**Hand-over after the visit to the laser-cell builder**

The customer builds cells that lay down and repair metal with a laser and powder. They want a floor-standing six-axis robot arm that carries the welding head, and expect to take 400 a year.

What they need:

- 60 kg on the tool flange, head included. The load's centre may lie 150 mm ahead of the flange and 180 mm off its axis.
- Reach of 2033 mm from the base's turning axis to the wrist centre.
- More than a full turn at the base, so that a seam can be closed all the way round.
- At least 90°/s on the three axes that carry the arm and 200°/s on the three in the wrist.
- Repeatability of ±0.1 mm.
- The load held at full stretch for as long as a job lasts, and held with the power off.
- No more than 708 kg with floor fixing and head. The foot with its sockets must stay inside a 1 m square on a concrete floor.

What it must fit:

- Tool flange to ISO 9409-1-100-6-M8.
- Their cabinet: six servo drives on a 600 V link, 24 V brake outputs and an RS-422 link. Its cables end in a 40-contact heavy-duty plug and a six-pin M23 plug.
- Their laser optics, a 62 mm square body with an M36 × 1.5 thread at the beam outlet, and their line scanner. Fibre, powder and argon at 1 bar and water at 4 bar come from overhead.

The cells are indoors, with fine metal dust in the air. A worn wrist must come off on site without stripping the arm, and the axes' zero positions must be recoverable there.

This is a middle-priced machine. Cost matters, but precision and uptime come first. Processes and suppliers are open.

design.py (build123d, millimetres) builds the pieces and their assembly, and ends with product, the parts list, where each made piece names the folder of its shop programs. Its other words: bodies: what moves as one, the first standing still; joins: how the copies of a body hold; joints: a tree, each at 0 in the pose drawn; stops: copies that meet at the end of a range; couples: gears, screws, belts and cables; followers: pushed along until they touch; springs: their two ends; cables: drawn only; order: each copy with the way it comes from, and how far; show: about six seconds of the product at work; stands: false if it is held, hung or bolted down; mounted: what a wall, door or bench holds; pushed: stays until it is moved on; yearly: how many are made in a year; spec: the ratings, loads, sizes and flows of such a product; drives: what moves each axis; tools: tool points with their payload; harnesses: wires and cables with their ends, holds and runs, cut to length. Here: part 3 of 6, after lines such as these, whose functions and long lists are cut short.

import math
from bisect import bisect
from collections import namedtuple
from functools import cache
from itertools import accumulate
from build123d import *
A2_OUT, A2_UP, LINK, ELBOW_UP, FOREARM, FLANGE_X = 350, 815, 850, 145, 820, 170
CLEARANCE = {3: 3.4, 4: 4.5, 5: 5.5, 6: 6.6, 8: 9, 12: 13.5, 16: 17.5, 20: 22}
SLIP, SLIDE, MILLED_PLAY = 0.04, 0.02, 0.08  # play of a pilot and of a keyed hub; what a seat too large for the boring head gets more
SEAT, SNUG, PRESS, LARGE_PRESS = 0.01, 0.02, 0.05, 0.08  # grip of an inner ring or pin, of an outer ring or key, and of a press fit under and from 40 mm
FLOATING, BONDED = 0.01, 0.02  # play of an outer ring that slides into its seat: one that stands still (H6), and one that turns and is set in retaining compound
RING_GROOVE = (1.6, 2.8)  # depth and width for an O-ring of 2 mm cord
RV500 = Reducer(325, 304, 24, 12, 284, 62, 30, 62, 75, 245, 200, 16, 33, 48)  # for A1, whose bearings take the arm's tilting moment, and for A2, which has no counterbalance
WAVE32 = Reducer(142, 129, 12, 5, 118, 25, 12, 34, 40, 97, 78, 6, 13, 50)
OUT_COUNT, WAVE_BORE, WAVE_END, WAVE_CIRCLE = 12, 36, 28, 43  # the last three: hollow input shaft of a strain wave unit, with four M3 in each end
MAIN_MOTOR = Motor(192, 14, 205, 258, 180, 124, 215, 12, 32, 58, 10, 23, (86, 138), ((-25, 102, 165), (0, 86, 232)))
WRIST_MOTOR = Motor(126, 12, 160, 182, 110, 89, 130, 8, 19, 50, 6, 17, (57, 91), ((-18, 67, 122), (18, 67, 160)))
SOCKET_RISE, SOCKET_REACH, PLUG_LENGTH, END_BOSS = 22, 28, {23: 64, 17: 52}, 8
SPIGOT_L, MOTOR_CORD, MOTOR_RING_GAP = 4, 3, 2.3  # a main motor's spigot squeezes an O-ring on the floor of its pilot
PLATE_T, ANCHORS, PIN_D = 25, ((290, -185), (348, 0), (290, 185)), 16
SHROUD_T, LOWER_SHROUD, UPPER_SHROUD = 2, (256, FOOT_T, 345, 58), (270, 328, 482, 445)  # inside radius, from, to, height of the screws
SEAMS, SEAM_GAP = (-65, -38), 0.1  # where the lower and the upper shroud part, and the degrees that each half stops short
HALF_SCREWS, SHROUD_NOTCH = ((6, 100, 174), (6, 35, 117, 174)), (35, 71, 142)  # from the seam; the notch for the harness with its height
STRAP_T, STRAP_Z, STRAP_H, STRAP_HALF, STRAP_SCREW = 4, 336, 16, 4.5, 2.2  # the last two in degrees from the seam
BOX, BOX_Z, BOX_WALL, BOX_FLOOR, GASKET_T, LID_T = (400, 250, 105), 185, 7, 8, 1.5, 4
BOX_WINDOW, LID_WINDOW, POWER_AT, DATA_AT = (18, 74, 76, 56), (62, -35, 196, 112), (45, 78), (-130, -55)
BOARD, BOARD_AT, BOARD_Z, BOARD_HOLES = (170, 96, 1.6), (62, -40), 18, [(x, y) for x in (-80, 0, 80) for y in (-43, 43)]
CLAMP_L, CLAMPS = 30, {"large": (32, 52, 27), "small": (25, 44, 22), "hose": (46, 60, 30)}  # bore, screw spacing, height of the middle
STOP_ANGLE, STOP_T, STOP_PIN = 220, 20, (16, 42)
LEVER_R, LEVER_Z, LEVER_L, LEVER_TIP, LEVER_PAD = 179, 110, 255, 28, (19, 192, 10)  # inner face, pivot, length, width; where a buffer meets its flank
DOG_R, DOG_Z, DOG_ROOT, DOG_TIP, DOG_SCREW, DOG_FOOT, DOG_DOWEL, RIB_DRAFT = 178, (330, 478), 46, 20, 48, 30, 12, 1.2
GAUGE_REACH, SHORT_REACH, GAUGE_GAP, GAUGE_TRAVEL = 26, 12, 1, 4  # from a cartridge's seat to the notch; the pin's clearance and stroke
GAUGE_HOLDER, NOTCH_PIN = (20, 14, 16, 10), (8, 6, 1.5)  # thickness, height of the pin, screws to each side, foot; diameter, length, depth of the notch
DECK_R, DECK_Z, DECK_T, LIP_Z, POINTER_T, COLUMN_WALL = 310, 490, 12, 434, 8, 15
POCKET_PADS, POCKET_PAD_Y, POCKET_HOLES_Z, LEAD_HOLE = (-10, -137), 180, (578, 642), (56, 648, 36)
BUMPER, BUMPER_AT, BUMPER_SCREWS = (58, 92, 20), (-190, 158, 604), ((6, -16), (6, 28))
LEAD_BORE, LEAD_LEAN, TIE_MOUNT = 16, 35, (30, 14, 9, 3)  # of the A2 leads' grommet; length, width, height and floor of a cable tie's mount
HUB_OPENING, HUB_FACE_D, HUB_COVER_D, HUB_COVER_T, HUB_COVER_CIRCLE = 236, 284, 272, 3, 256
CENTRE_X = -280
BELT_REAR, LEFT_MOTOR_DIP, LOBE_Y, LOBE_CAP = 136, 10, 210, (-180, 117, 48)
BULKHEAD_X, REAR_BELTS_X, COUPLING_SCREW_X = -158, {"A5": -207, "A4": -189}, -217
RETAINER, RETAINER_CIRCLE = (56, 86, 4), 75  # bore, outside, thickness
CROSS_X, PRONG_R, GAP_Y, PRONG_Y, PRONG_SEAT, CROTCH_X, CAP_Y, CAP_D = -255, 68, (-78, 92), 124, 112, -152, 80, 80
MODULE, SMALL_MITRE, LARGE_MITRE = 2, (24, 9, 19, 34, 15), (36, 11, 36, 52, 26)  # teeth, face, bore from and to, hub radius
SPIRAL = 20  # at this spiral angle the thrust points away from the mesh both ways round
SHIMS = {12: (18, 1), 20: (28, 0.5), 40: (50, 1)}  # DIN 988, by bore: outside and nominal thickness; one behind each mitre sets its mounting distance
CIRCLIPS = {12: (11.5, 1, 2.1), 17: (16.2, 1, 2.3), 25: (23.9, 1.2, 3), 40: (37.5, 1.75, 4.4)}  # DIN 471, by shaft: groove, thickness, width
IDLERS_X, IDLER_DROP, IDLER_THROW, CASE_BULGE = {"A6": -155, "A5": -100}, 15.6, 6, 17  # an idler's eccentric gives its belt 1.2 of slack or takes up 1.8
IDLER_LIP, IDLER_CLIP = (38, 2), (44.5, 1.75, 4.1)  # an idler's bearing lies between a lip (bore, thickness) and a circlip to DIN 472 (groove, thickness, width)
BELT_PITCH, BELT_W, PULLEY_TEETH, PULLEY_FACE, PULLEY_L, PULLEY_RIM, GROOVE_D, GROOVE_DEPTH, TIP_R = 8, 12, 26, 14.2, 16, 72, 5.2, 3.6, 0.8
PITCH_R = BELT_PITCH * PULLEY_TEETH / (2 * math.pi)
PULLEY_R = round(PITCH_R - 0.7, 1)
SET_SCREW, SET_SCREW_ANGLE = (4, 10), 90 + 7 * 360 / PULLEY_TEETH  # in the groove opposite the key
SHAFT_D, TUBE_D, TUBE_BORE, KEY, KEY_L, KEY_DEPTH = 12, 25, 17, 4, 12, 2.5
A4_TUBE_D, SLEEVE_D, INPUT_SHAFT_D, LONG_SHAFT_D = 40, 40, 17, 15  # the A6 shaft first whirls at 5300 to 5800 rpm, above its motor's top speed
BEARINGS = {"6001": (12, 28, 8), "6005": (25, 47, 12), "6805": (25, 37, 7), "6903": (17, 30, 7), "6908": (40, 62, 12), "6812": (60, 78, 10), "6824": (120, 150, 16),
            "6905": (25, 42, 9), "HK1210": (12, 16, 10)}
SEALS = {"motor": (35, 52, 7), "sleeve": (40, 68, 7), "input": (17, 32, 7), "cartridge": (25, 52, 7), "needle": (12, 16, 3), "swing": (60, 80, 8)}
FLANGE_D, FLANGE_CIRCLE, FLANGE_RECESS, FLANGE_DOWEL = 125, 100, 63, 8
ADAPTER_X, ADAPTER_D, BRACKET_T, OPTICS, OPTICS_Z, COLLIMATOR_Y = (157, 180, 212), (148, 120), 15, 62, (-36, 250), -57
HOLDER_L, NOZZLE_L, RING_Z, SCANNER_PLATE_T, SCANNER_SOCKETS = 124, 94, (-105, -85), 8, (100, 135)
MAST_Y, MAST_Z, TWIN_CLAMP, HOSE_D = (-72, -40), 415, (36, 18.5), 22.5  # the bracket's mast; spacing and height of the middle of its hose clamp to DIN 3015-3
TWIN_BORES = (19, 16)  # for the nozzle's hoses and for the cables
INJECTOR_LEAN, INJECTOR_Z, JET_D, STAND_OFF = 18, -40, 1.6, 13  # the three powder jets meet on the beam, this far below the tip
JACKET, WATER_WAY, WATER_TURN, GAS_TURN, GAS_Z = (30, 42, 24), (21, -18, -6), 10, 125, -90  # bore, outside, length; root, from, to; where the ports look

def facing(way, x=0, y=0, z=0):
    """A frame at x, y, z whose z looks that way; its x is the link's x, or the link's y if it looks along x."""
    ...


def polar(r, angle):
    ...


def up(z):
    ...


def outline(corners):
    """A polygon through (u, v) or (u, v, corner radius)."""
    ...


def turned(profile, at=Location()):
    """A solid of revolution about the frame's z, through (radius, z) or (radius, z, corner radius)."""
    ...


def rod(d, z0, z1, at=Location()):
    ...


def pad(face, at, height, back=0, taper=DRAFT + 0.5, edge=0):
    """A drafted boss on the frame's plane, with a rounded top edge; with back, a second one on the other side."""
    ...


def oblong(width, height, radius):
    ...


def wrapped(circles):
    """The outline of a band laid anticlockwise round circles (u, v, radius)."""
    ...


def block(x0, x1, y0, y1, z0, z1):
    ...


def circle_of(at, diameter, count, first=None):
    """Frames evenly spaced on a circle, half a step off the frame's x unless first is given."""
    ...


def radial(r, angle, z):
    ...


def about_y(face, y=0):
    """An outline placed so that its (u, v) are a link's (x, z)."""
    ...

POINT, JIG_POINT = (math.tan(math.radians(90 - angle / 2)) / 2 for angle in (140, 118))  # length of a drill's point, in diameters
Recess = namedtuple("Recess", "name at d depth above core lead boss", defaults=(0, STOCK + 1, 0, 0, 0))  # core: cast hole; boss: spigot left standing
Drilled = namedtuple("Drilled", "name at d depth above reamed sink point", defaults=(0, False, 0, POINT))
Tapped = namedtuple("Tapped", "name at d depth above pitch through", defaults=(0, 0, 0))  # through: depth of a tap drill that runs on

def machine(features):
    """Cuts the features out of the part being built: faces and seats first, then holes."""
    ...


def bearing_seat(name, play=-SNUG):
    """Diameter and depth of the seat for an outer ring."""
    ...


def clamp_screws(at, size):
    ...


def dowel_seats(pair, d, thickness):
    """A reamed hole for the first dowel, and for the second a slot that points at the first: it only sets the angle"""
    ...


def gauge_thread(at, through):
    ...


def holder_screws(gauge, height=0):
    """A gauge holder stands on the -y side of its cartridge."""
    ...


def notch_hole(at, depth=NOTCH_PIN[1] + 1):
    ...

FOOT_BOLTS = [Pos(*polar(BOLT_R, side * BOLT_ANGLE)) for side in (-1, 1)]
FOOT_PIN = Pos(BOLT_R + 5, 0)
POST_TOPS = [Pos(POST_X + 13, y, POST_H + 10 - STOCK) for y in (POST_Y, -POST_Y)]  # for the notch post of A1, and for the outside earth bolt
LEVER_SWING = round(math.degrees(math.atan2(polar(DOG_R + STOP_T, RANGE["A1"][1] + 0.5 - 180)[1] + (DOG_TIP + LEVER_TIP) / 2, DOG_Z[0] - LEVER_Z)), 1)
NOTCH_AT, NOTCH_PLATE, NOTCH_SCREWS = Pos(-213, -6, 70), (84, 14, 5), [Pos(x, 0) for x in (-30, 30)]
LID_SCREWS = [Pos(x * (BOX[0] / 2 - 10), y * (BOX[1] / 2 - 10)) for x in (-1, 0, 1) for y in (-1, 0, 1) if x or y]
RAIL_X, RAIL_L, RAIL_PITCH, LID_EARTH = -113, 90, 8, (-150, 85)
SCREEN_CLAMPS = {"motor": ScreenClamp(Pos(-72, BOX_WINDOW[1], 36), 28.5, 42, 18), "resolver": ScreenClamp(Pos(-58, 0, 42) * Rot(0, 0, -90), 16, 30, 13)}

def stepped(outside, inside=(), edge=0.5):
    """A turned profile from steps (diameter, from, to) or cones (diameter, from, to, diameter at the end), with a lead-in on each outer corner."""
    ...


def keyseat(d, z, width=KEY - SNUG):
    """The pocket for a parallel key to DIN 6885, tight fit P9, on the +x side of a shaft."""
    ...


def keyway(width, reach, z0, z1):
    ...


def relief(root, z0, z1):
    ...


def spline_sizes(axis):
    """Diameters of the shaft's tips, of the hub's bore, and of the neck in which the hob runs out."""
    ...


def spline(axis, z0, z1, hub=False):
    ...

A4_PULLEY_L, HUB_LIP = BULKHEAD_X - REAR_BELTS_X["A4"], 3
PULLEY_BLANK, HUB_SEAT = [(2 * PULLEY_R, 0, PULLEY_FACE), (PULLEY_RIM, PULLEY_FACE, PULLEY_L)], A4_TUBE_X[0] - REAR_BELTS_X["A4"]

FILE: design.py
PULLEYS = {"motor": (stepped(PULLEY_BLANK, [(WRIST_MOTOR.shaft, 0, PULLEY_L)]), (WRIST_MOTOR.key, WRIST_MOTOR.shaft / 2 + 2.8)),
           "tube": (stepped(PULLEY_BLANK, [(TUBE_D, 0, PULLEY_L)]), (KEY, TUBE_D / 2 + 1.8)),
           "shaft": (stepped(PULLEY_BLANK, [(SHAFT_D, 0, PULLEY_L)]), (KEY, SHAFT_D / 2 + 1.8)),
           "hub": (stepped([*PULLEY_BLANK, (47, PULLEY_L, A4_PULLEY_L)],
                           [(33, 0, HUB_LIP), (bearing_seat("6805", BONDED)[0], HUB_LIP, HUB_SEAT), (A4_TUBE_D + SEAT - LARGE_PRESS, HUB_SEAT, A4_PULLEY_L)]), None),
           "idler": (stepped(PULLEY_BLANK, [(IDLER_LIP[0], 0, IDLER_LIP[1]), (bearing_seat("6905", -SEAT)[0], IDLER_LIP[1], PULLEY_L)]), None)}
IDLER_GROOVE = (IDLER_CLIP[0], *[IDLER_LIP[1] + BEARINGS["6905"][2] + z for z in (0, IDLER_CLIP[1] + 0.1)])
PULLEY_BORES = {"motor": WRIST_MOTOR.shaft, "tube": TUBE_D, "shaft": SHAFT_D}


def set_screw_hole(kind):
    depth = PULLEY_R - PULLEY_BORES[kind] / 2 + 2
    return Tapped("set screw thread", radial(PULLEY_R, SET_SCREW_ANGLE, PULLEY_L / 2), SET_SCREW[0], depth, through=depth + 1.5)


def groove_tip():
    """The middle of the arc that rounds a tooth beside the groove on +y, and where it runs into the pulley's outside."""
    x = GROOVE_D / 2 + TIP_R
    middle = Vector(x, math.sqrt((PULLEY_R - TIP_R) ** 2 - x ** 2))
    return middle, middle.normalized() * PULLEY_R


def belt_groove():
    (middle, out), r, root = groove_tip(), GROOVE_D / 2, PULLEY_R - GROOVE_DEPTH + GROOVE_D / 2
    with BuildSketch() as groove:
        with BuildLine():
            ThreePointArc((-r, root), (0, root - r), (r, root))
            for side in (-1, 1):
                Line((side * r, root), (side * r, middle.Y))
                TangentArc((side * r, middle.Y), (side * out.X, out.Y), tangent=(0, 1))
                Polyline((side * out.X, out.Y), (side * out.X, PULLEY_R + 1), (0, PULLEY_R + 1))
        make_face()
    return groove.face()


@cache
def pulley(kind):
    (profile, key), groove = PULLEYS[kind], belt_groove()
    with BuildPart() as wheel:
        add(turned(profile))
        with BuildSketch():
            with PolarLocations(0, PULLEY_TEETH):
                add(groove)
        extrude(amount=PULLEY_FACE, mode=Mode.SUBTRACT)
        if key:
            add(keyway(*key, 0, PULLEY_L), mode=Mode.SUBTRACT)
            machine([set_screw_hole(kind)])
    return wheel.part


def make_motor_pulley():
    return pulley("motor")


def make_tube_pulley():
    return pulley("tube")


def make_shaft_pulley():
    return pulley("shaft")


def make_hub_pulley():
    return pulley("hub")


def make_idler_pulley():
    with BuildPart() as idler:
        add(pulley("idler"))
        add(rod(*IDLER_GROOVE), mode=Mode.SUBTRACT)
    return idler.part


STOP_PIN_PROFILE = stepped([(STOP_PIN[0] + PRESS, -STOP_PIN[1], 0), (24, 0, 4)], edge=0.8)  # pivot of the A1 lever and stop of A5


@cache
def make_stop_pin():
    with BuildPart() as pin:
        add(turned(STOP_PIN_PROFILE))
    return pin.part


# A spring under its clip holds a gauge pin clear; the mastering probe, set on the cartridge's nose, pushes it into the notch
GAUGE_FLATS, GAUGE_BORE, GAUGE_TOP, SPRING_Z, CLIP_Z = 16, 4, 18, 2, (13.4, 14)
GAUGE_OUTSIDE = stepped([(10, -9, -3), (8.5, -3, 0), (18, 0, 8), (14, 8, GAUGE_TOP)])
GAUGE_BORES = ((GAUGE_BORE, -9), (6.5, SPRING_Z), (8, CLIP_Z[0] - GAUGE_TRAVEL))  # diameter and floor
GAUGE_CAP = stepped([(8 + PRESS, CLIP_Z[1], GAUGE_TOP), (14, GAUGE_TOP, GAUGE_TOP + 2)], edge=0.3)
PIN_GROOVE, PIN_TIP = (3.2, CLIP_Z[0] - 0.05, CLIP_Z[1]), 0.4
GAUGE_STROKE = round(GAUGE_GAP + NOTCH_PIN[2] - PIN_TIP * math.tan(math.radians(30)), 2)  # until the tip sits in the notch
NOTCH_BLANK = stepped([(NOTCH_PIN[0] + PRESS, -NOTCH_PIN[1], 0)], edge=0.4)
NOTCH_POST_L = DECK_Z + DECK_T - GAUGE_REACH - POST_TOPS[0].position.Z
NOTCH_POST = stepped([(12.03, -20, 0), (20, 0, NOTCH_POST_L)])  # stem 12 s6


def gauge_pin_profile(reach, d=GAUGE_BORE - SLIP):
    r, tip, top = d / 2, GAUGE_GAP - reach, GAUGE_TOP + 3
    return [(PIN_TIP, tip), (r, tip + r - PIN_TIP), (r, top - 0.4), (r - 0.4, top), (0, top), (0, tip)]


@cache
def gauge_pin(reach):
    with BuildPart() as pin:
        add(turned(gauge_pin_profile(reach)))
        add(relief(*PIN_GROOVE), mode=Mode.SUBTRACT)
    return pin.part


def make_gauge_pin():
    return gauge_pin(GAUGE_REACH)


def make_short_gauge_pin():
    return gauge_pin(SHORT_REACH)


@cache
def make_gauge_cap():
    with BuildPart() as cap:
        add(turned(GAUGE_CAP))
        add(rod(GAUGE_BORE + 0.2, CLIP_Z[1], GAUGE_TOP + 2), mode=Mode.SUBTRACT)
    return cap.part


GAUGE_SPRING = (0.5, 6, 7, 15)  # wire, outside, coils, free length


@cache
def make_gauge_spring():
    with BuildPart() as spring:
        with BuildSketch():
            Circle(GAUGE_SPRING[1] / 2)
            Circle(GAUGE_SPRING[1] / 2 - GAUGE_SPRING[0], mode=Mode.SUBTRACT)
        extrude(amount=CLIP_Z[0] - SPRING_Z)
    return spring.part


@cache
def make_notch_pin():
    """Its notch of 120 degrees runs along y."""
    half, high = polar(4, 30)
    with BuildPart() as pin:
        add(turned(NOTCH_BLANK))
        extrude(about_y(outline([(0, -NOTCH_PIN[2]), (half, high - NOTCH_PIN[2]), (-half, high - NOTCH_PIN[2])])), amount=NOTCH_PIN[0], both=True, mode=Mode.SUBTRACT)
    return pin.part


def make_notch_post():
    with BuildPart() as post:
        add(turned(NOTCH_POST))
        machine([notch_hole(up(NOTCH_POST_L))])
    return post.part


@cache
def make_gauge_cartridge():
    with BuildPart() as gauge:
        add(turned(GAUGE_OUTSIDE))
        add([rod(d, floor, GAUGE_TOP) for d, floor in GAUGE_BORES], mode=Mode.SUBTRACT)
        with Locations(*[(0, side * (GAUGE_FLATS / 2 + 2), 0) for side in (-1, 1)]):
            Box(20, 4, 20, mode=Mode.SUBTRACT)
    return gauge.part


# ======== Head: adapter, bracket and nozzle ========
ADAPTER_Z = [x - FLANGE_X for x in ADAPTER_X]
HEAD_ADAPTER = stepped([(ADAPTER_D[0], *ADAPTER_Z[:2]), (ADAPTER_D[1], *ADAPTER_Z[1:])], [(FLANGE_D, ADAPTER_Z[0], 0), (32, 0, ADAPTER_Z[2])], 1)
ADAPTER_SCREWS = circle_of(up(22), FLANGE_CIRCLE, 6, 0)
BRACKET_SCREWS = [Pos(x, y) for x in (-20, 20) for y in (-22, 22)]
OPTICS_SCREWS = [(y, z) for y in (0, COLLIMATOR_Y) for z in (95, 150)]
SCANNER_SCREWS = [(y, z) for z in (70, -110) for y in (-70, -45)]
BRACKET_DOWELS, OPTICS_DOWELS = ((0, -44), (0, 35)), ((0, 70), (COLLIMATOR_Y, 125))
SCANNER_DOWELS = ((-76, 52), (-40, 52), (-79, -117), (-57.5, -105))
HEAD_ADAPTER_FEATURES = [*[Tapped("bracket threads", p * up(ADAPTER_Z[2]), 6, 16) for p in BRACKET_SCREWS],
                         *[f for p in ADAPTER_SCREWS for f in (Recess("screw seats", p, 14, above=ADAPTER_Z[2] - 21.5), Drilled("screw holes", p, CLEARANCE[8], 22.5))],
                         Drilled("dowel hole", Pos(0, FLANGE_CIRCLE / 2, ADAPTER_Z[2]), FLANGE_DOWEL + SLIP, ADAPTER_Z[2] + 2, reamed=True),
                         *[Drilled("bracket dowel holes", Pos(*p, ADAPTER_Z[2]), 6, 9, reamed=True) for p in BRACKET_DOWELS]]


def make_head_adapter():
    with BuildPart() as adapter:
        add(turned(HEAD_ADAPTER))
        machine(HEAD_ADAPTER_FEATURES)
    return adapter.part


HEAD_BRACKET_FEATURES = [*[Drilled("optics screw holes", Pos(*p, BRACKET_T), CLEARANCE[6], BRACKET_T + 0.5) for p in OPTICS_SCREWS],
                         *[f for pair in (BRACKET_DOWELS, OPTICS_DOWELS) for f in dowel_seats(pair, 6, BRACKET_T)],
                         *[f for p in BRACKET_SCREWS for f in (Recess("screw seats", p * up(7), 11, above=BRACKET_T - 6.5), Drilled("screw holes", p * up(7), CLEARANCE[6], 7.5))]]


HEAD_TIES = [facing("+X", OPTICS / 2, -6, BRACKET_T / 2), Pos(-54, -32, BRACKET_T) * Rot(0, 0, 120), facing("-Z", 18, 120) * Rot(0, 0, 90)]
MAST_FEATURES = [Tapped("hose clamp thread", facing("-Z", 0, MAST_Z), 8, BRACKET_T + 3, through=BRACKET_T + 4),
                 *[Tapped("tie mount threads", at, 5, 11, through=BRACKET_T + 2) for at in HEAD_TIES]]


def head_bracket_blank():
    """A mast rises behind the collimator and reaches over the camera; it takes the pull of the cell's hose package."""
    mast = [(MAST_Y[1], 170, 15), (MAST_Y[1], MAST_Z - 16, 15), (34, MAST_Z - 16, 5), (34, MAST_Z + 16, 5), (MAST_Y[0], MAST_Z + 16, 30), (MAST_Y[0], 200, 40)]
    with BuildSketch() as blank:
        add(outline([(-62, -56, 8), (OPTICS / 2, -56, 8), (OPTICS / 2, 170, 8), *mast, (-84, 170, 40), (-84, 40, 20)]))
        with Locations((COLLIMATOR_Y / 2, 110)):
            RectangleRounded(34, 84, 12, mode=Mode.SUBTRACT)  # lightening window
    return blank.face()


def make_head_bracket():
    with BuildPart() as bracket:
        extrude(head_bracket_blank(), amount=BRACKET_T)
        machine(HEAD_BRACKET_FEATURES + MAST_FEATURES)
    return bracket.part


RING_SEAT = [z - OPTICS_Z[0] for z in RING_Z]
NOZZLE_HOLDER = stepped([(32, -HOLDER_L, -112), (32, -112, -100, 56), (56, -100, RING_SEAT[0]), (58 + LARGE_PRESS, *RING_SEAT), (61, RING_SEAT[1], 0), (33, 0, 3), (36, 3, 14)],
                        [(24, -HOLDER_L, 18 - HOLDER_L), (22.5, 18 - HOLDER_L, 14)])
GRIP_RING = stepped([(66, *RING_SEAT)], [(58, *RING_SEAT)])
GAS_INLET = radial(27, 0, GAS_Z)  # argon flows down the beam's bore: it shields the pool and keeps dust from the optics
NOZZLE_HOLDER_FEATURES = [Recess("gas port face", GAS_INLET, 12, above=1.5), Tapped("gas port", GAS_INLET, 5, 7, through=18)]
LEAN = math.tan(math.radians(INJECTOR_LEAN))
INJECTOR_R = (NOZZLE_L + STAND_OFF + INJECTOR_Z) * LEAN
NOZZLE_SHOULDER = [round(INJECTOR_Z + (INJECTOR_R - d / 2) * LEAN, 2) for d in (32, 54)]  # square to the jets
BEAM_BORES = ((16, -56), (10, -80), (5, -NOZZLE_L - 2))  # diameter, and the drill's tip
NOZZLE = stepped([(14, -NOZZLE_L, -48, 54), (54, -48, NOZZLE_SHOULDER[1]), (54, *NOZZLE_SHOULDER[::-1], 32), (32, NOZZLE_SHOULDER[0], -JACKET[2]),
                  (JACKET[0] - 0.06, -JACKET[2], 0), (21, 0, 3), (24, 3, 14)])
INJECTORS = [Rot(0, 0, a) * Pos(INJECTOR_R, 0, INJECTOR_Z) * Rot(0, INJECTOR_LEAN, 0) for a in (-20, 100, 220)]
NOZZLE_FEATURES = [f for at in INJECTORS for f in (Tapped("powder ports", at, 5, 7), Drilled("powder channels", at, 4.2, 41, point=JIG_POINT),
                                                   Drilled("powder jets", at * up(-41), JET_D, 17))]
COOLING_JACKET = stepped([(JACKET[1], -JACKET[2], -0.5)], [(JACKET[0], -JACKET[2], -0.5)], 0.3)
WATER_PORTS = [radial(JACKET[1] / 2 - 1, angle, sum(WATER_WAY[1:]) / 2) for angle in (0, 180)]
JACKET_FEATURES = [f for at in WATER_PORTS for f in (Recess("water port faces", at, 12, above=1.5), Tapped("water ports", at, 5, 7, through=8.5))]


def make_nozzle_holder():
    with BuildPart() as holder:
        add(turned(NOZZLE_HOLDER))
        machine(NOZZLE_HOLDER_FEATURES)
    return holder.part


def make_grip_ring():
    with BuildPart() as ring:
        add(turned(GRIP_RING))
    return ring.part


def make_nozzle():
    with BuildPart() as nozzle:
        add(turned(NOZZLE))
        add(relief(*WATER_WAY), mode=Mode.SUBTRACT)
        machine([Drilled("beam bore", up(14), d, 14 - tip - POINT * d) for d, tip in BEAM_BORES])
        machine(NOZZLE_FEATURES)
    return nozzle.part


def make_cooling_jacket():
    with BuildPart() as jacket:
        add(turned(COOLING_JACKET))
        machine(JACKET_FEATURES)
    return jacket.part


# ======== Pieces cut from plate and sheet ========
FLOOR_PLATE_FEATURES = [*[Tapped("bolt threads", p * up(PLATE_T), 20, PLATE_T + 5, through=PLATE_T + 6) for p in FOOT_BOLTS],
                        Drilled("pin hole", FOOT_PIN * up(PLATE_T), PIN_D, PLATE_T + 2, reamed=True)]
LID_COVER_SCREWS = [Pos(x * (LID_WINDOW[2] / 2 + 8), y * (LID_WINDOW[3] / 2 + 8)) for x in (-1, 0, 1) for y in (-1, 1)]
POWER_SCREWS = [Pos(x, y) for x in (-51.5, 51.5) for y in (-16, 16)]  # bulkhead housing, size 16 B
DATA_SCREWS = circle_of(Location(), 28, 4)  # M23 flange socket


def pierced(face, *holes):
    """A blank with round holes, given as (diameter, places)."""
    with BuildSketch() as blank:
        add(face)
        for d, places in holes:
            with Locations(*places):
                Circle(d / 2, mode=Mode.SUBTRACT)
    return blank.face()


def floor_plate_blank():
    half = [(374, 112), (314, 207), (276, 215), (246, 162), (262, 60)]
    return pierced(outline([*half, *[(x, -y) for x, y in half[::-1]]]), (26, ANCHORS))


@cache
def make_floor_plate():
    with BuildPart() as plate:
        extrude(floor_plate_blank(), amount=PLATE_T)
        machine(FLOOR_PLATE_FEATURES)
    return plate.part


# Each shroud is two halves, so that the harness round A1 can be reached with the column in place.
Shell = namedtuple("Shell", "r t z0 z1 first last holes notch", defaults=(None,))  # holes: diameter, angle, height


def half_shroud(sizes, angles, notch=None):
    r, z0, z1, z = sizes
    holes = [(CLEARANCE[6], a, z) for a in angles]
    straps = [(CLEARANCE[4], a, STRAP_Z) for a in (STRAP_SCREW, 180 - STRAP_SCREW) if sizes is LOWER_SHROUD]
    return Shell(r, SHROUD_T, z0, z1, SEAM_GAP, 180 - SEAM_GAP, holes + straps, notch)


SHELLS = {"notched": half_shroud(LOWER_SHROUD, HALF_SCREWS[0], SHROUD_NOTCH), "lower": half_shroud(LOWER_SHROUD, HALF_SCREWS[0]),
          "upper": half_shroud(UPPER_SHROUD, HALF_SCREWS[1]),
          "strap": Shell(LOWER_SHROUD[0] - STRAP_T, STRAP_T, STRAP_Z - STRAP_H / 2, STRAP_Z + STRAP_H / 2, -STRAP_HALF, STRAP_HALF, [])}
STRAP_FEATURES = [Tapped("threads", radial(LOWER_SHROUD[0], side * STRAP_SCREW, STRAP_Z), 4, STRAP_T + 2, through=STRAP_T + 3) for side in (-1, 1)]


@cache
def rolled(kind):
    r, t, z0, z1, first, last, holes, notch = SHELLS[kind]
    def upright(angle, inside, outside, top):
        return Rot(0, 0, angle) * (Plane.XZ * outline([(inside, z0), (outside, z0), (outside, top), (inside, top)]))
    with BuildPart() as shell:
        revolve(upright(first, r, r + t, z1), Axis.Z, last - first)
        if notch:
            revolve(upright(notch[0], r - 1, r + t + 1, notch[2]), Axis.Z, notch[1] - notch[0], mode=Mode.SUBTRACT)
        machine([Drilled("screw holes", radial(r + t, a, z), d, t + 1) for d, a, z in holes] or STRAP_FEATURES)
    return shell.part


def make_lower_shroud():
    return rolled("lower")


def make_notched_shroud():
    return rolled("notched")


def make_upper_shroud():
    return rolled("upper")


def make_shroud_strap():
    return rolled("strap")

def bearing_retainer_blank():
    return pierced(Face(Wire.make_circle(RETAINER[1] / 2)), (RETAINER[0], [(0, 0)]), (CLEARANCE[4], circle_of(Location(), RETAINER_CIRCLE, 3, 90)))


def make_bearing_retainer():
    with BuildPart() as retainer:
        extrude(bearing_retainer_blank(), amount=RETAINER[2])
    return retainer.part


def hub_cover_blank():
    return pierced(Face(Wire.make_circle(HUB_COVER_D / 2)), (CLEARANCE[5], circle_of(Location(), HUB_COVER_CIRCLE, 6)))


@cache
def make_hub_cover():
    with BuildPart() as cover:
        extrude(hub_cover_blank(), amount=HUB_COVER_T)
    return cover.part


BOX_LID_FEATURES = [Tapped("threads", Pos(*at[:2], LID_T) * p, d, LID_T + 2, through=LID_T + 3)
                    for at, places, d in ((LID_WINDOW, LID_COVER_SCREWS, 4), (POWER_AT, POWER_SCREWS, 4), (DATA_AT, DATA_SCREWS, 3), (LID_EARTH, [Location()], 5)) for p in places]


def box_lid_blank():
    with BuildSketch() as blank:
        add(pierced(oblong(*BOX[:2], 14), (CLEARANCE[5], LID_SCREWS), (20, [DATA_AT])))
        add([Pos(*LID_WINDOW[:2]) * oblong(*LID_WINDOW[2:], 10), Pos(*POWER_AT) * oblong(82, 35, 3)], mode=Mode.SUBTRACT)
    return blank.face()


def make_box_lid():
    with BuildPart() as lid:
        extrude(box_lid_blank(), amount=LID_T)
        machine(BOX_LID_FEATURES)
    return lid.part


def box_gasket_blank():
    with BuildSketch() as blank:
        add(pierced(oblong(*BOX[:2], 14), (CLEARANCE[5], LID_SCREWS)))
        add(oblong(BOX[0] - 36, BOX[1] - 36, 6), mode=Mode.SUBTRACT)
    return blank.face()


def make_box_gasket():
    with BuildPart() as gasket:
        extrude(box_gasket_blank(), amount=GASKET_T)
    return gasket.part


def converter_cover_blank():
    return pierced(oblong(LID_WINDOW[2] + 30, LID_WINDOW[3] + 30, 7), (CLEARANCE[4], LID_COVER_SCREWS))


def make_converter_cover():
    with BuildPart() as cover:
        extrude(converter_cover_blank(), amount=HUB_COVER_T)
    return cover.part


def cover_gasket_blank():
    with BuildSketch() as blank:
        add(converter_cover_blank())
        add(oblong(*LID_WINDOW[2:], 10), mode=Mode.SUBTRACT)
    return blank.face()


def make_cover_gasket():
    with BuildPart() as gasket:
        extrude(cover_gasket_blank(), amount=GASKET_T)
    return gasket.part


def scanner_plate_blank():
    return pierced(outline([(-84, -122, 4), (-13, -122, 4), (-13, 10, 4), (-33, 35, 10), (-33, 84, 4), (-84, 84, 4)]),
                   (CLEARANCE[6], [*SCANNER_SCREWS, *[(-25, z) for z in (-10, -35, -60, -85)]]))


SCANNER_PLATE_FEATURES = [f for pair in (SCANNER_DOWELS[:2], SCANNER_DOWELS[2:]) for f in dowel_seats(pair, 4, SCANNER_PLATE_T)]
SCANNER_PLATE_FEATURES += [Drilled("spare holes", Pos(*p, SCANNER_PLATE_T), 3.3, SCANNER_PLATE_T + 1) for p in ((-55, -75), (-41, -75), (-48, -85), (-48, -96))]


def make_scanner_plate():
    with BuildPart() as plate:
        extrude(scanner_plate_blank(), amount=SCANNER_PLATE_T)
        machine(SCANNER_PLATE_FEATURES)
    return plate.part


GAUGE_HOLDER_FEATURES = [gauge_thread(up(GAUGE_HOLDER[0]), GAUGE_HOLDER[0] + 1),
                         *[Drilled("screw holes", p, CLEARANCE[5], GAUGE_HOLDER[3] + 1) for p in holder_screws(up(GAUGE_HOLDER[0]), GAUGE_HOLDER[3])]]


def gauge_holder_blank():
    _, high, screw, foot = GAUGE_HOLDER
    half = [(screw + 6, -high), (screw + 6, foot - high), (10.5, foot - high), (10.5, 10, 6)]
    return outline([*half, *[(-x, *rest) for x, *rest in half[::-1]]])


@cache
def make_gauge_holder():
    with BuildPart() as holder:
        extrude(gauge_holder_blank(), amount=GAUGE_HOLDER[0])
        machine(GAUGE_HOLDER_FEATURES)
    return holder.part


STOP_LEVER_FEATURES = [Drilled("pivot hole", up(STOP_T), STOP_PIN[0] + 0.5, STOP_T + 1)]
STOP_DOG_FEATURES = [Drilled("dowel hole", facing("-Y", z=STOP_T / 2), DOG_DOWEL + SLIDE, 17, reamed=True, point=JIG_POINT),
                     *[Drilled("screw holes", facing("+Y", x, DOG_FOOT, STOP_T / 2), CLEARANCE[12], DOG_FOOT + 1) for x in (-DOG_SCREW, DOG_SCREW)]]


def stop_lever_blank():
    """Its flanks taper, so that they meet the buffers squarely."""
    (x, y, _), taper = LEVER_PAD, 20 * math.tan(math.radians(LEVER_SWING - RIB_DRAFT))
    half = [(x, -20, 12), (x + taper, y - 20), (x - taper, y + 20), (LEVER_TIP / 2, y + 26, 20), (LEVER_TIP / 2, LEVER_L, 3)]
    return outline([*half, *[(-u, *rest) for u, *rest in half[::-1]]])


def make_stop_lever():
    with BuildPart() as lever:
        extrude(stop_lever_blank(), amount=STOP_T)
        machine(STOP_LEVER_FEATURES)
    return lever.part


def stop_dog_blank():
    """Its shank tapers, so that it yields along its length and not at the root."""
    long = DOG_Z[1] - DOG_Z[0]
    half = [(DOG_SCREW + 12, 0), (DOG_SCREW + 12, DOG_FOOT, 2), (DOG_ROOT / 2, DOG_FOOT, 12), (DOG_TIP / 2, long, 1)]
    return outline([*half, *[(-u, *rest) for u, *rest in half[::-1]]])


def make_stop_dog():
    with BuildPart() as dog:
        extrude(stop_dog_blank(), amount=STOP_T)
        machine(STOP_DOG_FEATURES)
    return dog.part


def notch_plate_blank():
    """It marks the fork's top side, by which A4 is brought near its zero by eye."""
    x, y = NOTCH_PLATE[0] / 2, NOTCH_PLATE[1] / 2
    return pierced(outline([(-x, -y, 2), (x, -y, 2), (x, y, 2), (3, y), (0, y - 3), (-3, y), (-x, y, 2)]), (CLEARANCE[4], NOTCH_SCREWS))


def make_notch_plate():
    with BuildPart() as plate:
        extrude(notch_plate_blank(), amount=NOTCH_PLATE[2])
    return plate.part


BUMPER_FEATURES = [f for p in BUMPER_SCREWS for f in (Drilled("screw holes", Pos(*p, 12), CLEARANCE[6], 12.5), Recess("screw seats", Pos(*p, 12), 11, above=BUMPER[2] - 11.5))]


def make_bumper():
    with BuildPart() as bumper:
        extrude(oblong(*BUMPER[:2], 8), amount=BUMPER[2])
        machine(BUMPER_FEATURES)
    return bumper.part


def make_converter_board():
    with BuildPart() as board:
        with BuildSketch():
            Rectangle(*BOARD[:2])
            with Locations(*BOARD_HOLES):
                Circle(1.6, mode=Mode.SUBTRACT)
        extrude(amount=BOARD[2])
    return board.part


# ======== Bought parts ========
def hexagon(across, z0, z1):
    return Solid.extrude(up(z0) * outline([polar(across / math.sqrt(3), 60 * k) for k in range(6)]), (0, 0, z1 - z0))


@cache
def make_screw(kind, d, length):
    """ISO 4762 cap, ISO 7380 button and ISO 10642 countersunk screws, and ISO 4017 bolts."""
    r, head = d / 2, {3: 5.5, 4: 7, 5: 8.5, 6: 10, 8: 13, 12: 18, 16: 24, 20: 30}[d] / 2
    key = {3: 2.5, 4: 3, 5: 4, 6: 5, 8: 6, 12: 10, 16: 14, 20: 17}[d]
    top = {"ISO4762": [(r, 0), (head, 0), (head, 0.9 * d), (head - 0.1 * d, d), (0, d)], "ISO4017": [(r, 0), (0, 0)],
           "ISO7380": [(r, 0), (0.875 * d, 0), (0.875 * d, 0.1 * d), (0.7 * d, 0.36 * d), (0.45 * d, 0.55 * d), (0, 0.55 * d)],
           "ISO10642": [(r, -0.62 * d), (1.12 * d, 0), (0, 0)]}[kind]
    with BuildPart() as screw:
        add(turned([(0, -length), (r - 0.5, -length), (r, 0.5 - length), *top]))
        if kind == "ISO4017":
            add(hexagon(2 * head, 0, 0.625 * d))
        else:
            add(hexagon(key if kind == "ISO4762" else 0.8 * key, top[-1][1] - 0.45 * d, d), mode=Mode.SUBTRACT)
    return screw.part


@cache
def make_round(outside, inside=(), edge=0.3):
    """Washers, pins, studs, seals and other plain round parts."""
    with BuildPart() as part:
        add(turned(stepped(outside, inside, edge)))
    return part.part


def make_ring(bore, d, z0, z1):
    return make_round(((d, z0, z1),), ((bore, z0, z1),))


@cache
def make_nut():
    with BuildPart() as nut:
        add(hexagon(30, 0, 18))
        add(rod(20, 0, 18), mode=Mode.SUBTRACT)
    return nut.part


@cache
def make_oil_plug(d, length):
    with BuildPart() as plug:
        add(turned(stepped([(d, -length, 0), (d + 5, 0, 3)])))
        add(hexagon(d / 2, -4, 3), mode=Mode.SUBTRACT)
    return plug.part


@cache
def make_headless(d, length):
    """Set screws and taper plugs."""
    with BuildPart() as screw:
        add(turned(stepped([(d, -length, 0)], edge=0.45)))
        add(hexagon(d / 2, -0.4 * d, 1), mode=Mode.SUBTRACT)
    return screw.part


@cache
def make_bearing_ring(name, outer):
    bore, d, width = BEARINGS[name]
    track = bore + 0.35 * (d - bore)
    race = [(track, 0, width / 3), (track - 1, width / 3, 2 * width / 3), (track, 2 * width / 3, width)]
    with BuildPart() as ring:
        add(turned(stepped([(d, 0, width)], [(q + 0.08, a, b) for q, a, b in race], 0.45) if outer else stepped(race, [(bore, 0, width)], 0.45)))
    return ring.part


@cache
def make_key():
    return keyseat(2 * KEY_DEPTH, 0, KEY)


@cache
def make_reducer_case(unit):
    body, out = unit.body - SLIP, unit.out_d + 0.06
    back = [(unit.bore, -unit.depth, 3.9 - unit.depth), (out, 3.9 - unit.depth, -8)] if unit is WAVE32 else [(out, -unit.depth, -8)]
    with BuildPart() as case:
        add(turned(stepped([(body, -unit.depth, -10), (body - 3.2, -10, -7), (body, -7, 0), (unit.d, 0, unit.flange), (body, unit.flange, unit.top)],
                           [*back, (out - 12, -8, 8), (out, 8, unit.top - 8), (unit.out_d + 12, unit.top - 8, unit.top)], 0.7)))
        add([rod(CLEARANCE[unit.screw], 0, unit.flange, p) for p in circle_of(Location(), unit.circle, unit.count)], mode=Mode.SUBTRACT)
    return case.part


@cache
def make_reducer_output(unit):
    out = unit.out_d - SLIP
    with BuildPart() as output:
        add(turned(stepped([(out, 4 - unit.depth, -8.05), (out - 12, -8.05, 8.05), (out, 8.05, unit.out_z)], [(unit.bore, 4 - unit.depth, unit.out_z)], 0.7)))
        add([rod(unit.out_screw, -unit.out_thread, 0, p) for p in circle_of(up(unit.out_z), unit.out_circle, OUT_COUNT)], mode=Mode.SUBTRACT)
        if unit is WAVE32:
            add(rod(70, -6, 6), mode=Mode.SUBTRACT)
    return output.part


@cache
def make_lip_seal(unit):
    r, top = unit.out_d / 2, unit.top
    with BuildPart() as seal:
        add(turned([(r + 6, top - 8), (r + 6, top), (r + 0.02, top), (r + 0.02, top - 5), (r + 1.5, top - 5), (r + 1.5, top - 2), (r + 4.5, top - 2), (r + 4.5, top - 8)]))
    return seal.part


@cache
def make_torus(middle, cord, z):
    with BuildPart() as ring:
        with Locations((0, 0, z)):
            Torus(middle / 2, cord / 2)
    return ring.part


def make_o_ring(bore, z=-8.5):
    """It lies in the groove of a pilot of that size."""
    return make_torus(bore - RING_GROOVE[0], 2, z)


@cache
def make_shaft_seal(name):
    """Its open side, at z = 0, faces the oil."""
    bore, d, width = SEALS[name]
    lip, rim, wall = bore / 2 + 0.03, (d + LARGE_PRESS) / 2, (d - bore) / 8
    with BuildPart() as seal:
        add(turned([(rim, 0), (rim, width), (lip + wall, width), (lip, 0.45 * width), (lip, 0.2 * width), (lip + wall, 0.2 * width), (lip + 2 * wall, 0.7 * width),
                    (rim - wall, 0.7 * width), (rim - wall, 0)]))
    return seal.part


@cache
def make_circlip(shaft):
    groove, thick, wide = CIRCLIPS[shaft]
    with BuildPart() as clip:
        with BuildSketch():
            Circle(groove / 2 + wide)
            Circle(groove / 2, mode=Mode.SUBTRACT)
            with Locations((groove / 2, 0)):
                Rectangle(3 * wide, wide, mode=Mode.SUBTRACT)
        extrude(amount=thick)
    return clip.part


@cache
def make_idler_circlip():
    groove, thick, wide = IDLER_CLIP
    with BuildPart() as clip:
        with BuildSketch():
            Circle(groove / 2)
            Circle(groove / 2 - wide, mode=Mode.SUBTRACT)
            with Locations((groove / 2, 0)):
                Rectangle(3 * wide, 3 * wide, mode=Mode.SUBTRACT)
        extrude(amount=thick)
    return clip.part


@cache
def make_e_clip():
    with BuildPart() as clip:
        add(make_ring(PIN_GROOVE[0], 7, 0, CLIP_Z[1] - CLIP_Z[0]))
        add(block(0, 4, -1.35, 1.35, 0, 1), mode=Mode.SUBTRACT)
    return clip.part


ELBOW_MOUTH = facing("+X", 21, 0, 13)


@cache
def make_elbow_fitting():
    high = ELBOW_MOUTH.position.Z
    with BuildPart() as elbow:
        add([rod(5, -4.5, 0), hexagon(9, 0, 5), turned(stepped([(9, 5, high + 6)], edge=1.5)), turned(stepped([(8, -21, -14), (11, -14, 0)]), ELBOW_MOUTH)])
        add([rod(2.6, -5, high + 2), rod(4, -22, 0, ELBOW_MOUTH)], mode=Mode.SUBTRACT)
    return elbow.part


def make_dowel(d, length):
    return make_round(((d + SEAT, 0, length),))


def make_shim(bore):
    return make_round(((SHIMS[bore][0], 0, SHIMS[bore][1]),), ((bore + 0.1, 0, SHIMS[bore][1]),), 1)


WAVE_THREADS = [(p, 3, 8) for at in (facing("-Z", z=-WAVE32.depth), up(WAVE_END)) for p in circle_of(at, WAVE_CIRCLE, 4)]


@cache
def make_wave_generator(splined=False):
    with BuildPart() as shaft:
        add(turned(stepped([(WAVE32.bore - 0.1, -WAVE32.depth, -5.95), (69.9, -5.95, 5.95), (WAVE32.bore - 0.1, 5.95, WAVE_END)],
                           [(spline_sizes("A4")[1] if splined else WAVE_BORE, -WAVE32.depth, WAVE_END)])))
        add(spline("A4", -2, WAVE_END, hub=True) if splined else [rod(d, -depth, 0, at) for at, d, depth in WAVE_THREADS], mode=Mode.SUBTRACT)
    return shaft.part


GEAR_SCREW_Z = -MAIN_MOTOR.shaft_length - 25  # a screw draws the gear against the end of the motor's shaft
CENTRE_HOLE = (facing("-Z", z=-MAIN_MOTOR.shaft_length), 12, 28)  # DIN 332-DS M12
END_THREAD = (up(WRIST_MOTOR.length + END_BOSS), 5, 11)  # in the end cover of a wrist motor


@cache
def make_input_gear(length):
    m = MAIN_MOTOR
    with BuildPart() as gear:
        add(turned(stepped([(RV500.bore - 0.2, -length, 30 - length), (34, 30 - length, -70), (45, -70, -6)],
                           [(20, -length, GEAR_SCREW_Z), (CLEARANCE[12], GEAR_SCREW_Z, -m.shaft_length), (m.shaft, -m.shaft_length, -6)])))
        add(keyway(m.key, m.shaft / 2 + 3.3, -m.shaft_length, 0), mode=Mode.SUBTRACT)
    return gear.part


def eight_sided(*corner):
    """An outline with the symmetry of a square, from the points of its first eighth."""
    quarter = [*corner, *[(p[1], p[0], *p[2:]) for p in corner[::-1]]]
    return outline([(c * p[0] - s * p[1], s * p[0] + c * p[1], *p[2:]) for c, s in ((1, 0), (0, 1), (-1, 0), (0, -1)) for p in quarter])


def motor_inside(m):
    """Bore, outside diameter and ends of the stator, brake and resolver"""
    return {"stator": (*m.stator, m.flange + 16, m.body - 50), "brake": (m.shaft + 4, m.stator[1], m.body - 42, m.body - 12),
            "resolver": (m.shaft + 4, 52, m.length - 20, m.length - 6)}


@cache
def make_motor_housing(m):
    half, inside = m.side / 2, motor_inside(m)
    notch = (m.circle / 2 - m.screw - 2) / math.sqrt(2)
    with BuildPart() as housing:
        extrude(eight_sided((half, 0.78 * half, 4)), amount=m.flange)
        extrude(eight_sided((half - 2, notch - 12, 3), (notch + 7, notch - 7, 5)), amount=m.body)
        extrude(eight_sided((0.81 * half, 0.42 * half, 6)), amount=m.length)
        chamfer(housing.edges().group_by(Axis.Z)[-1], 4)
        add([turned(stepped([(m.pilot - SLIP, -SPIGOT_L, 2)])), turned(stepped([(0.22 * m.side, m.body, m.length + END_BOSS)], edge=1.5))])
        for _, y, z in m.sockets:  # terminal housings
            add(pad(oblong(0.48 * m.side, 0.66 * z, 6), facing("+Y", 0, 0.7 * half, 0.67 * z + 18), y - 0.7 * half, edge=3))
        add(turned(stepped([(m.shaft + 3.08, -4, m.flange + 10), (inside["stator"][1], m.flange + 10, m.body - 10), (m.shaft + 3.08, m.body - 10, m.body),
                            (52, m.body, m.length - 5)], edge=0.01)), mode=Mode.SUBTRACT)
        add([rod(CLEARANCE[m.screw], 0, m.flange, p) for p in circle_of(Location(), m.circle, 4)], mode=Mode.SUBTRACT)
        heads = circle_of(up(m.body), 1.8 * half if m is WRIST_MOTOR else 1.86 * half, 4, 20)  # screws of the end cover
        add([rod(0.09 * half, -1, 0.06 * half, p) for p in heads])
        add([p * hexagon(0.045 * half, 1, half) for p in heads], mode=Mode.SUBTRACT)
        if m is not WRIST_MOTOR:
            add([pad(oblong(22, 64, 6), Pos(side * 0.8 * half, 0, m.body - 1), 36, edge=3) for side in (-1, 1)])  # cheeks of the end cover
            add(rod(SEALS["motor"][1], -4, SEALS["motor"][2] - 4), mode=Mode.SUBTRACT)
        else:
            add(rod(END_THREAD[1], -END_THREAD[2], 0, END_THREAD[0]), mode=Mode.SUBTRACT)
    return housing.part


@cache
def make_motor_rotor(m):
    core, _, _, end = motor_inside(m)["stator"]
    with BuildPart() as rotor:
        add(turned(stepped([(m.shaft - SLIDE, -m.shaft_length, -4), (m.shaft + 3, -4, m.flange + 10.05), (core - 1, m.flange + 10.05, end),
                            (m.shaft + 3, end, m.length - 5.05)])))
        add(keyway(m.key, m.shaft / 2 + 2.5, 4 - m.shaft_length, -8))
        if m is not WRIST_MOTOR:
            add(rod(CENTRE_HOLE[1], -CENTRE_HOLE[2], 0, CENTRE_HOLE[0]), mode=Mode.SUBTRACT)
    return rotor.part


@cache
def make_motor_socket(d):
    with BuildPart() as socket:
        extrude(oblong(d + 5, d + 5, 4), amount=4)
        add(turned([(0, 0), (d / 2 + 1.5, 0), (d / 2 + 1.5, SOCKET_RISE + d / 2 + 3, 6), (0, SOCKET_RISE + d / 2 + 3)]))
        add(rod(d, 0, SOCKET_REACH, facing("+X", z=SOCKET_RISE)))
    return socket.part


@cache
def make_plug(d):
    length = PLUG_LENGTH[d] - 10
    return make_round(((d + 4, -10, 8), (d + 2, 8, length - 14), (d + 3, length - 14, length - 5), (d + 3, length - 5, length, d - 4)), ((d, -10, 0), (0, 0, length)), 0.6)


@cache
def make_mitre_gear(sizes, bore, hand):
    """Its apex is the origin, and the middle of one spiral tooth lies on +x."""
    teeth, face, front, back, hub = sizes
    r, s = MODULE * teeth / 2, math.sqrt(0.5)
    toe, root = 1 - face * s / r, -1.2 * MODULE
    flank = [(root - 0.4, 1.85), (-0.5 * MODULE, 1.7), (0, 1.44), (0.5 * MODULE, 1.04), (MODULE, 0.55)]
    heel = [Vector(r + h * s, side * w, r - h * s) for side in (-1, 1) for h, w in flank[::-side]]
    twist = hand * math.degrees(math.tan(math.radians(SPIRAL)) / s)
    tooth = Solid.make_loft([Rot(0, 0, twist * math.log(2 * k / (toe + 1))) * Wire.make_polygon([p * k for p in heel]) for k in (toe + 0.01, (toe + 1) / 2, 0.99)])
    low = (r + root * s, r - root * s)
    nose = [(toe * low[0] - 1, toe * low[1] + 1), (toe * low[0] - 3, front)] if front > toe * low[1] + 2 else []
    with BuildPart() as gear:
        add(turned([(bore / 2 + 0.6, back), (hub, back), (hub, low[1] + 3), (low[0] - 3, low[1] + 3), low, (toe * low[0], toe * low[1]), *nose,
                    (bore / 2, front), (bore / 2, back - 0.6)]))
        with PolarLocations(0, teeth):
            add(tooth)
    return gear.part


# The wheels of a belt, anticlockwise. Its teeth lie evenly about the middle of the strand from the last to the first.
REAR_WHEELS, WRIST_WHEELS = ((0, 0), (BELT_REAR, 0)), ((0, 0), (IDLERS_X["A6"] - CROSS_X, -IDLER_DROP), (-CROSS_X, 0))


def belt_teeth(wheels):
    """For each tooth: the point on the line through the wheels' centres, and the angle at which it stands off from there."""
    corners = [Vector(*wheel) for wheel in wheels]
    teeth, run = [], wheels[-1][0] % BELT_PITCH and wheels[-1][0] / 2 % BELT_PITCH
    for a, b, c in zip(corners[-1:] + corners[:-1], corners, corners[1:] + corners[:1]):
        come, go = (math.atan2(-way.X, way.Y) for way in (b - a, c - b))
        straight, arc = (b - a).length, PITCH_R * ((go - come) % (2 * math.pi))
        while run < straight + arc - 0.1:
            teeth.append((a + (b - a) * min(run / straight, 1), math.degrees(come + max(run - straight, 0) / PITCH_R)))
            run += BELT_PITCH
        run -= straight + arc
    return teeth


def wheel_turn(k):
    """How far that wheel of a wrist belt stands turned, for its grooves to meet the teeth."""
    angle = next(angle for at, angle in belt_teeth(WRIST_WHEELS) if (at - Vector(*WRIST_WHEELS[k])).length < 0.001)
    return math.remainder(angle - 90, 360 / PULLEY_TEETH)


@cache
def make_belt(wheels):
    """An 8M belt round like pulleys."""
    back, land = (wrapped([(*wheel, PULLEY_R + more) for wheel in wheels]) for more in (2.5, 0.02))
    with BuildPart() as belt:
        with BuildSketch():
            add(back)
            add(land, mode=Mode.SUBTRACT)
            with Locations(*[at + Vector(*polar(PULLEY_R - 0.9, angle)) for at, angle in belt_teeth(wheels)]):
                Circle(2.4)
        extrude(amount=BELT_W / 2, both=True)
    return belt.part


# One set screw bears on the motor's shaft, the other on the key of the A6 shaft: angle, height and radius of each tip
COUPLING_D, COUPLING_SCREWS = 40, ((180, -34, (WRIST_MOTOR.shaft - SLIDE) / 2), (0, CENTRE_X - COUPLING_SCREW_X, SHAFT_D / 2 - KEY_DEPTH + KEY))
COUPLING_THREADS = [(radial(COUPLING_D / 2, angle, z), SET_SCREW[0], COUPLING_D / 2 - r + 1) for angle, z, r in COUPLING_SCREWS]


def make_coupling():
    m = WRIST_MOTOR
    with BuildPart() as coupling:
        add(turned(stepped([(COUPLING_D, -m.shaft_length - 21, -18)], [(SHAFT_D, -m.shaft_length - 21, -m.shaft_length), (m.shaft, -m.shaft_length, -18)])))
        add([keyway(m.key, m.shaft / 2 + 2.8, -m.shaft_length, 0), keyway(KEY, SHAFT_D / 2 + 1.8, -m.shaft_length - 21, -m.shaft_length)], mode=Mode.SUBTRACT)
        add([rod(d, -depth, 0, at) for at, d, depth in COUPLING_THREADS], mode=Mode.SUBTRACT)
    return coupling.part


@cache
def make_clamp(size):
    bore, spacing, middle = CLAMPS[size]
    with BuildPart() as clamp:
        extrude(oblong(CLAMP_L, spacing + 14, 5), amount=2 * middle)
        add(turned([(0, -16), (bore / 2 + 3, -16), (bore / 2, -11), (bore / 2, 11), (bore / 2 + 3, 16), (0, 16)], facing("+X", z=middle)), mode=Mode.SUBTRACT)
        add([rod(CLEARANCE[6], 0, 2 * middle, p) for p in clamp_screws(Location(), size)], mode=Mode.SUBTRACT)
    return clamp.part


@cache
def make_trumpet():
    """The mouth of a large clamp, toward the loop: it limits the bend of the harness."""
    r, flare, turn = CLAMPS["large"][0] / 2 + 1, 56, 45
    with BuildPart() as trumpet:
        with BuildSketch(Plane.XZ):
            with BuildLine():
                walls = [CenterArc((r + flare, 0), flare - t, 180, -turn) for t in (0, 2)]
                for end in (0, 1):
                    Line(walls[0] @ end, walls[1] @ end)
            make_face()
        revolve(axis=Axis.Z)
    return trumpet.part


def make_saddle():
    bore, spacing, middle = CLAMPS["small"]
    with BuildPart() as saddle:
        extrude(oblong(14, spacing + 14, 4), amount=2)
        add([rod(bore + 3, -6, 6, facing("+X", z=middle)), block(-6, 6, -6, 6, 0, middle)])
        add([rod(bore, -7, 7, facing("+X", z=middle)), *[rod(CLEARANCE[6], 0, 2, p) for p in clamp_screws(Location(), "small")]], mode=Mode.SUBTRACT)
    return saddle.part


@cache
def make_tie_mount():
    """The cables lie along x; the tie passes through a tunnel over the screw's head."""
    length, width, height, floor = TIE_MOUNT
    with BuildPart() as mount:
        extrude(oblong(length, width, 3), amount=height)
        add([rod(CLEARANCE[5], 0, floor), rod(10.5, floor, height)], mode=Mode.SUBTRACT)
        add(block(-4.2, 4.2, -width, width, height - 3.2, height - 1.4), mode=Mode.SUBTRACT)
    return mount.part


LEAD_WAY = up(-(COLUMN_WALL + 1) / 2) * Rot(0, LEAD_LEAN, 0)


def make_lead_grommet():
    """Its lips cover both edges of the hole; it grips the leads aslant, so that they come out from behind the A1 motor in a wide bend."""
    r, back = LEAD_HOLE[2] / 2, -COLUMN_WALL - 1
    with BuildPart() as grommet:
        add(turned([(0, back - 3), (r - 1, back - 3), (r + 1.5, back), (r + 0.3, back), (r + 0.3, 0), (r + 3, 0), (r + 3, 3, 2), (0, 3)]))
        add(rod(LEAD_BORE, -30, 30, LEAD_WAY), mode=Mode.SUBTRACT)
    return grommet.part


def make_twin_clamp():
    """The upper half of each bore grips the end of a protective hose; in the lower half a rubber sleeve grips the lines that come out of it."""
    spacing, middle = TWIN_CLAMP
    with BuildPart() as clamp:
        extrude(oblong(CLAMP_L, spacing + 31, 4), amount=2 * middle)
        for side, bore in zip((-1, 1), TWIN_BORES):
            at = facing("-X", 0, side * spacing / 2, middle)
            add([rod(HOSE_D, -CLAMP_L, 0, at), rod(bore, 0, CLAMP_L, at)], mode=Mode.SUBTRACT)
        add(rod(CLEARANCE[8], 0, 2 * middle), mode=Mode.SUBTRACT)
    return clamp.part


def make_hood():
    """A rubber elbow grommet: the conduit leaves it toward -x, through a lip."""
    slant = Pos(18, 0, -12) * Rot(0, -62, 0)
    with BuildPart() as hood:
        add(turned([(0, -8), (29.5, -8), (29.5, 0), (35, 0), (33, 22, 16), (0, 26)]))
        add(rod(46, 22, 66, slant))
        add(make_ring(59, 200, -40, 0), mode=Mode.SUBTRACT)
        add([turned([(0, -40), (27, -40), (27, 18, 12), (0, 21)]), rod(41, 0, 64.5, slant), rod(CLAMPS["small"][0], 0, 70, slant), rod(80, -40, -8)], mode=Mode.SUBTRACT)
    return hood.part


BOX_LEAN = 35  # of the harness where it leaves the box
GROMMET_WAY, POTTING = up(BOX_FLOOR) * Rot(0, -BOX_LEAN, 0), (42, 4, 22)  # the grommet's cup: bore, from, to
CABLE_D = {"main": 11, "wrist": 8.1, "resolver": 5.4}
POTTED = {"main": (7.5, 3, 0), "wrist": (13.5, 3, 60), "resolver": (16.5, 6, 30)}  # radius, number and first angle at which they stand apart in the resin


def make_box_grommet():
    width, height = BOX_WINDOW[2:]
    with BuildPart() as grommet:
        for more, z0, z1 in ((8, -3, 0), (2, 0, BOX_FLOOR), (6, BOX_FLOOR, BOX_FLOOR + 4)):
            extrude(up(z0) * oblong(width + more, height + more, 25 + more / 2), amount=z1 - z0)
        add(rod(POTTING[0] + 6, *POTTING[1:], GROMMET_WAY))
        add([rod(CLAMPS["large"][0], -40, 40, GROMMET_WAY), rod(POTTING[0], POTTING[1], 40, GROMMET_WAY)], mode=Mode.SUBTRACT)
    return grommet.part

def make_box_potting():
    """Poured into the grommet's cup, it seals round each of the twelve jackets."""
    with BuildPart() as resin:
        with BuildSketch(Plane.XY.offset(POTTING[1])):
            Circle(POTTING[0] / 2)
            for kind, (radius, count, first) in POTTED.items():
                with PolarLocations(radius, count, first):
                    Circle(CABLE_D[kind] / 2, mode=Mode.SUBTRACT)
        extrude(amount=POTTING[2] - POTTING[1])
    return resin.part


def make_screen_clamp(kind):
    _, bore, spacing, middle = SCREEN_CLAMPS[kind]
    with BuildPart() as clamp:
        extrude(oblong(20, spacing + 13, 3), amount=2 * middle)
        add(turned([(0, -11), (bore / 2 + 2, -11), (bore / 2, -8), (bore / 2, 8), (bore / 2 + 2, 11), (0, 11)], facing("+X", z=middle)), mode=Mode.SUBTRACT)
        add([rod(CLEARANCE[5], 0, 2 * middle, Pos(0, side * spacing / 2)) for side in (-1, 1)], mode=Mode.SUBTRACT)
    return clamp.part


SOCKET_EARTH = facing("-Z", -35, 0, -22)  # terminal of the leading earth contact, which also bonds the housing


def make_earth_rail():
    with BuildPart() as rail:
        extrude(oblong(12, RAIL_L + 12, 2), amount=3)
        extrude(oblong(10, 9 * RAIL_PITCH, 1), amount=10)
        add([rod(5.5, 10, 13, Pos(0, (k - 3.5) * RAIL_PITCH)) for k in range(8)])
        add([rod(CLEARANCE[5], 0, 3, Pos(0, side * RAIL_L / 2)) for side in (-1, 1)], mode=Mode.SUBTRACT)
    return rail.part


def make_power_socket():
    with BuildPart() as socket:
        extrude(oblong(113, 43, 4), amount=4)
        extrude(oblong(93, 43, 5), amount=28)
        extrude(oblong(80, 34, 3), amount=-16)
        add(rod(8, -6, 0, SOCKET_EARTH))
        extrude(up(14) * oblong(86, 36, 3), amount=14, mode=Mode.SUBTRACT)
        add([rod(CLEARANCE[4], 0, 4, p) for p in POWER_SCREWS], mode=Mode.SUBTRACT)
    return socket.part


def make_data_socket():
    with BuildPart() as socket:
        extrude(oblong(27, 27, 3), amount=3)
        add(turned(stepped([(19.8, -14, 0), (22, 0, 22)], [(0, -14, 10), (19, 10, 22)])))
        add([rod(CLEARANCE[3], 0, 3, p) for p in DATA_SCREWS], mode=Mode.SUBTRACT)
    return socket.part


# The optics and the scanner stand on the beam's axis, level with the wrist centre.
OPTICS_THREADS = [*[(facing("-X", -OPTICS / 2, y, z), 6, 14) for y, z in OPTICS_SCREWS], *[(facing("+X", OPTICS / 2, y, z), 6, 12) for y, z in SCANNER_SCREWS[:2]],
                  (facing("-Z", z=OPTICS_Z[0]), 36, 17, 1.5)]
SCANNER_THREADS = [(facing("+X", OPTICS / 2, y, z), 6, 12) for y, z in SCANNER_SCREWS[2:]]
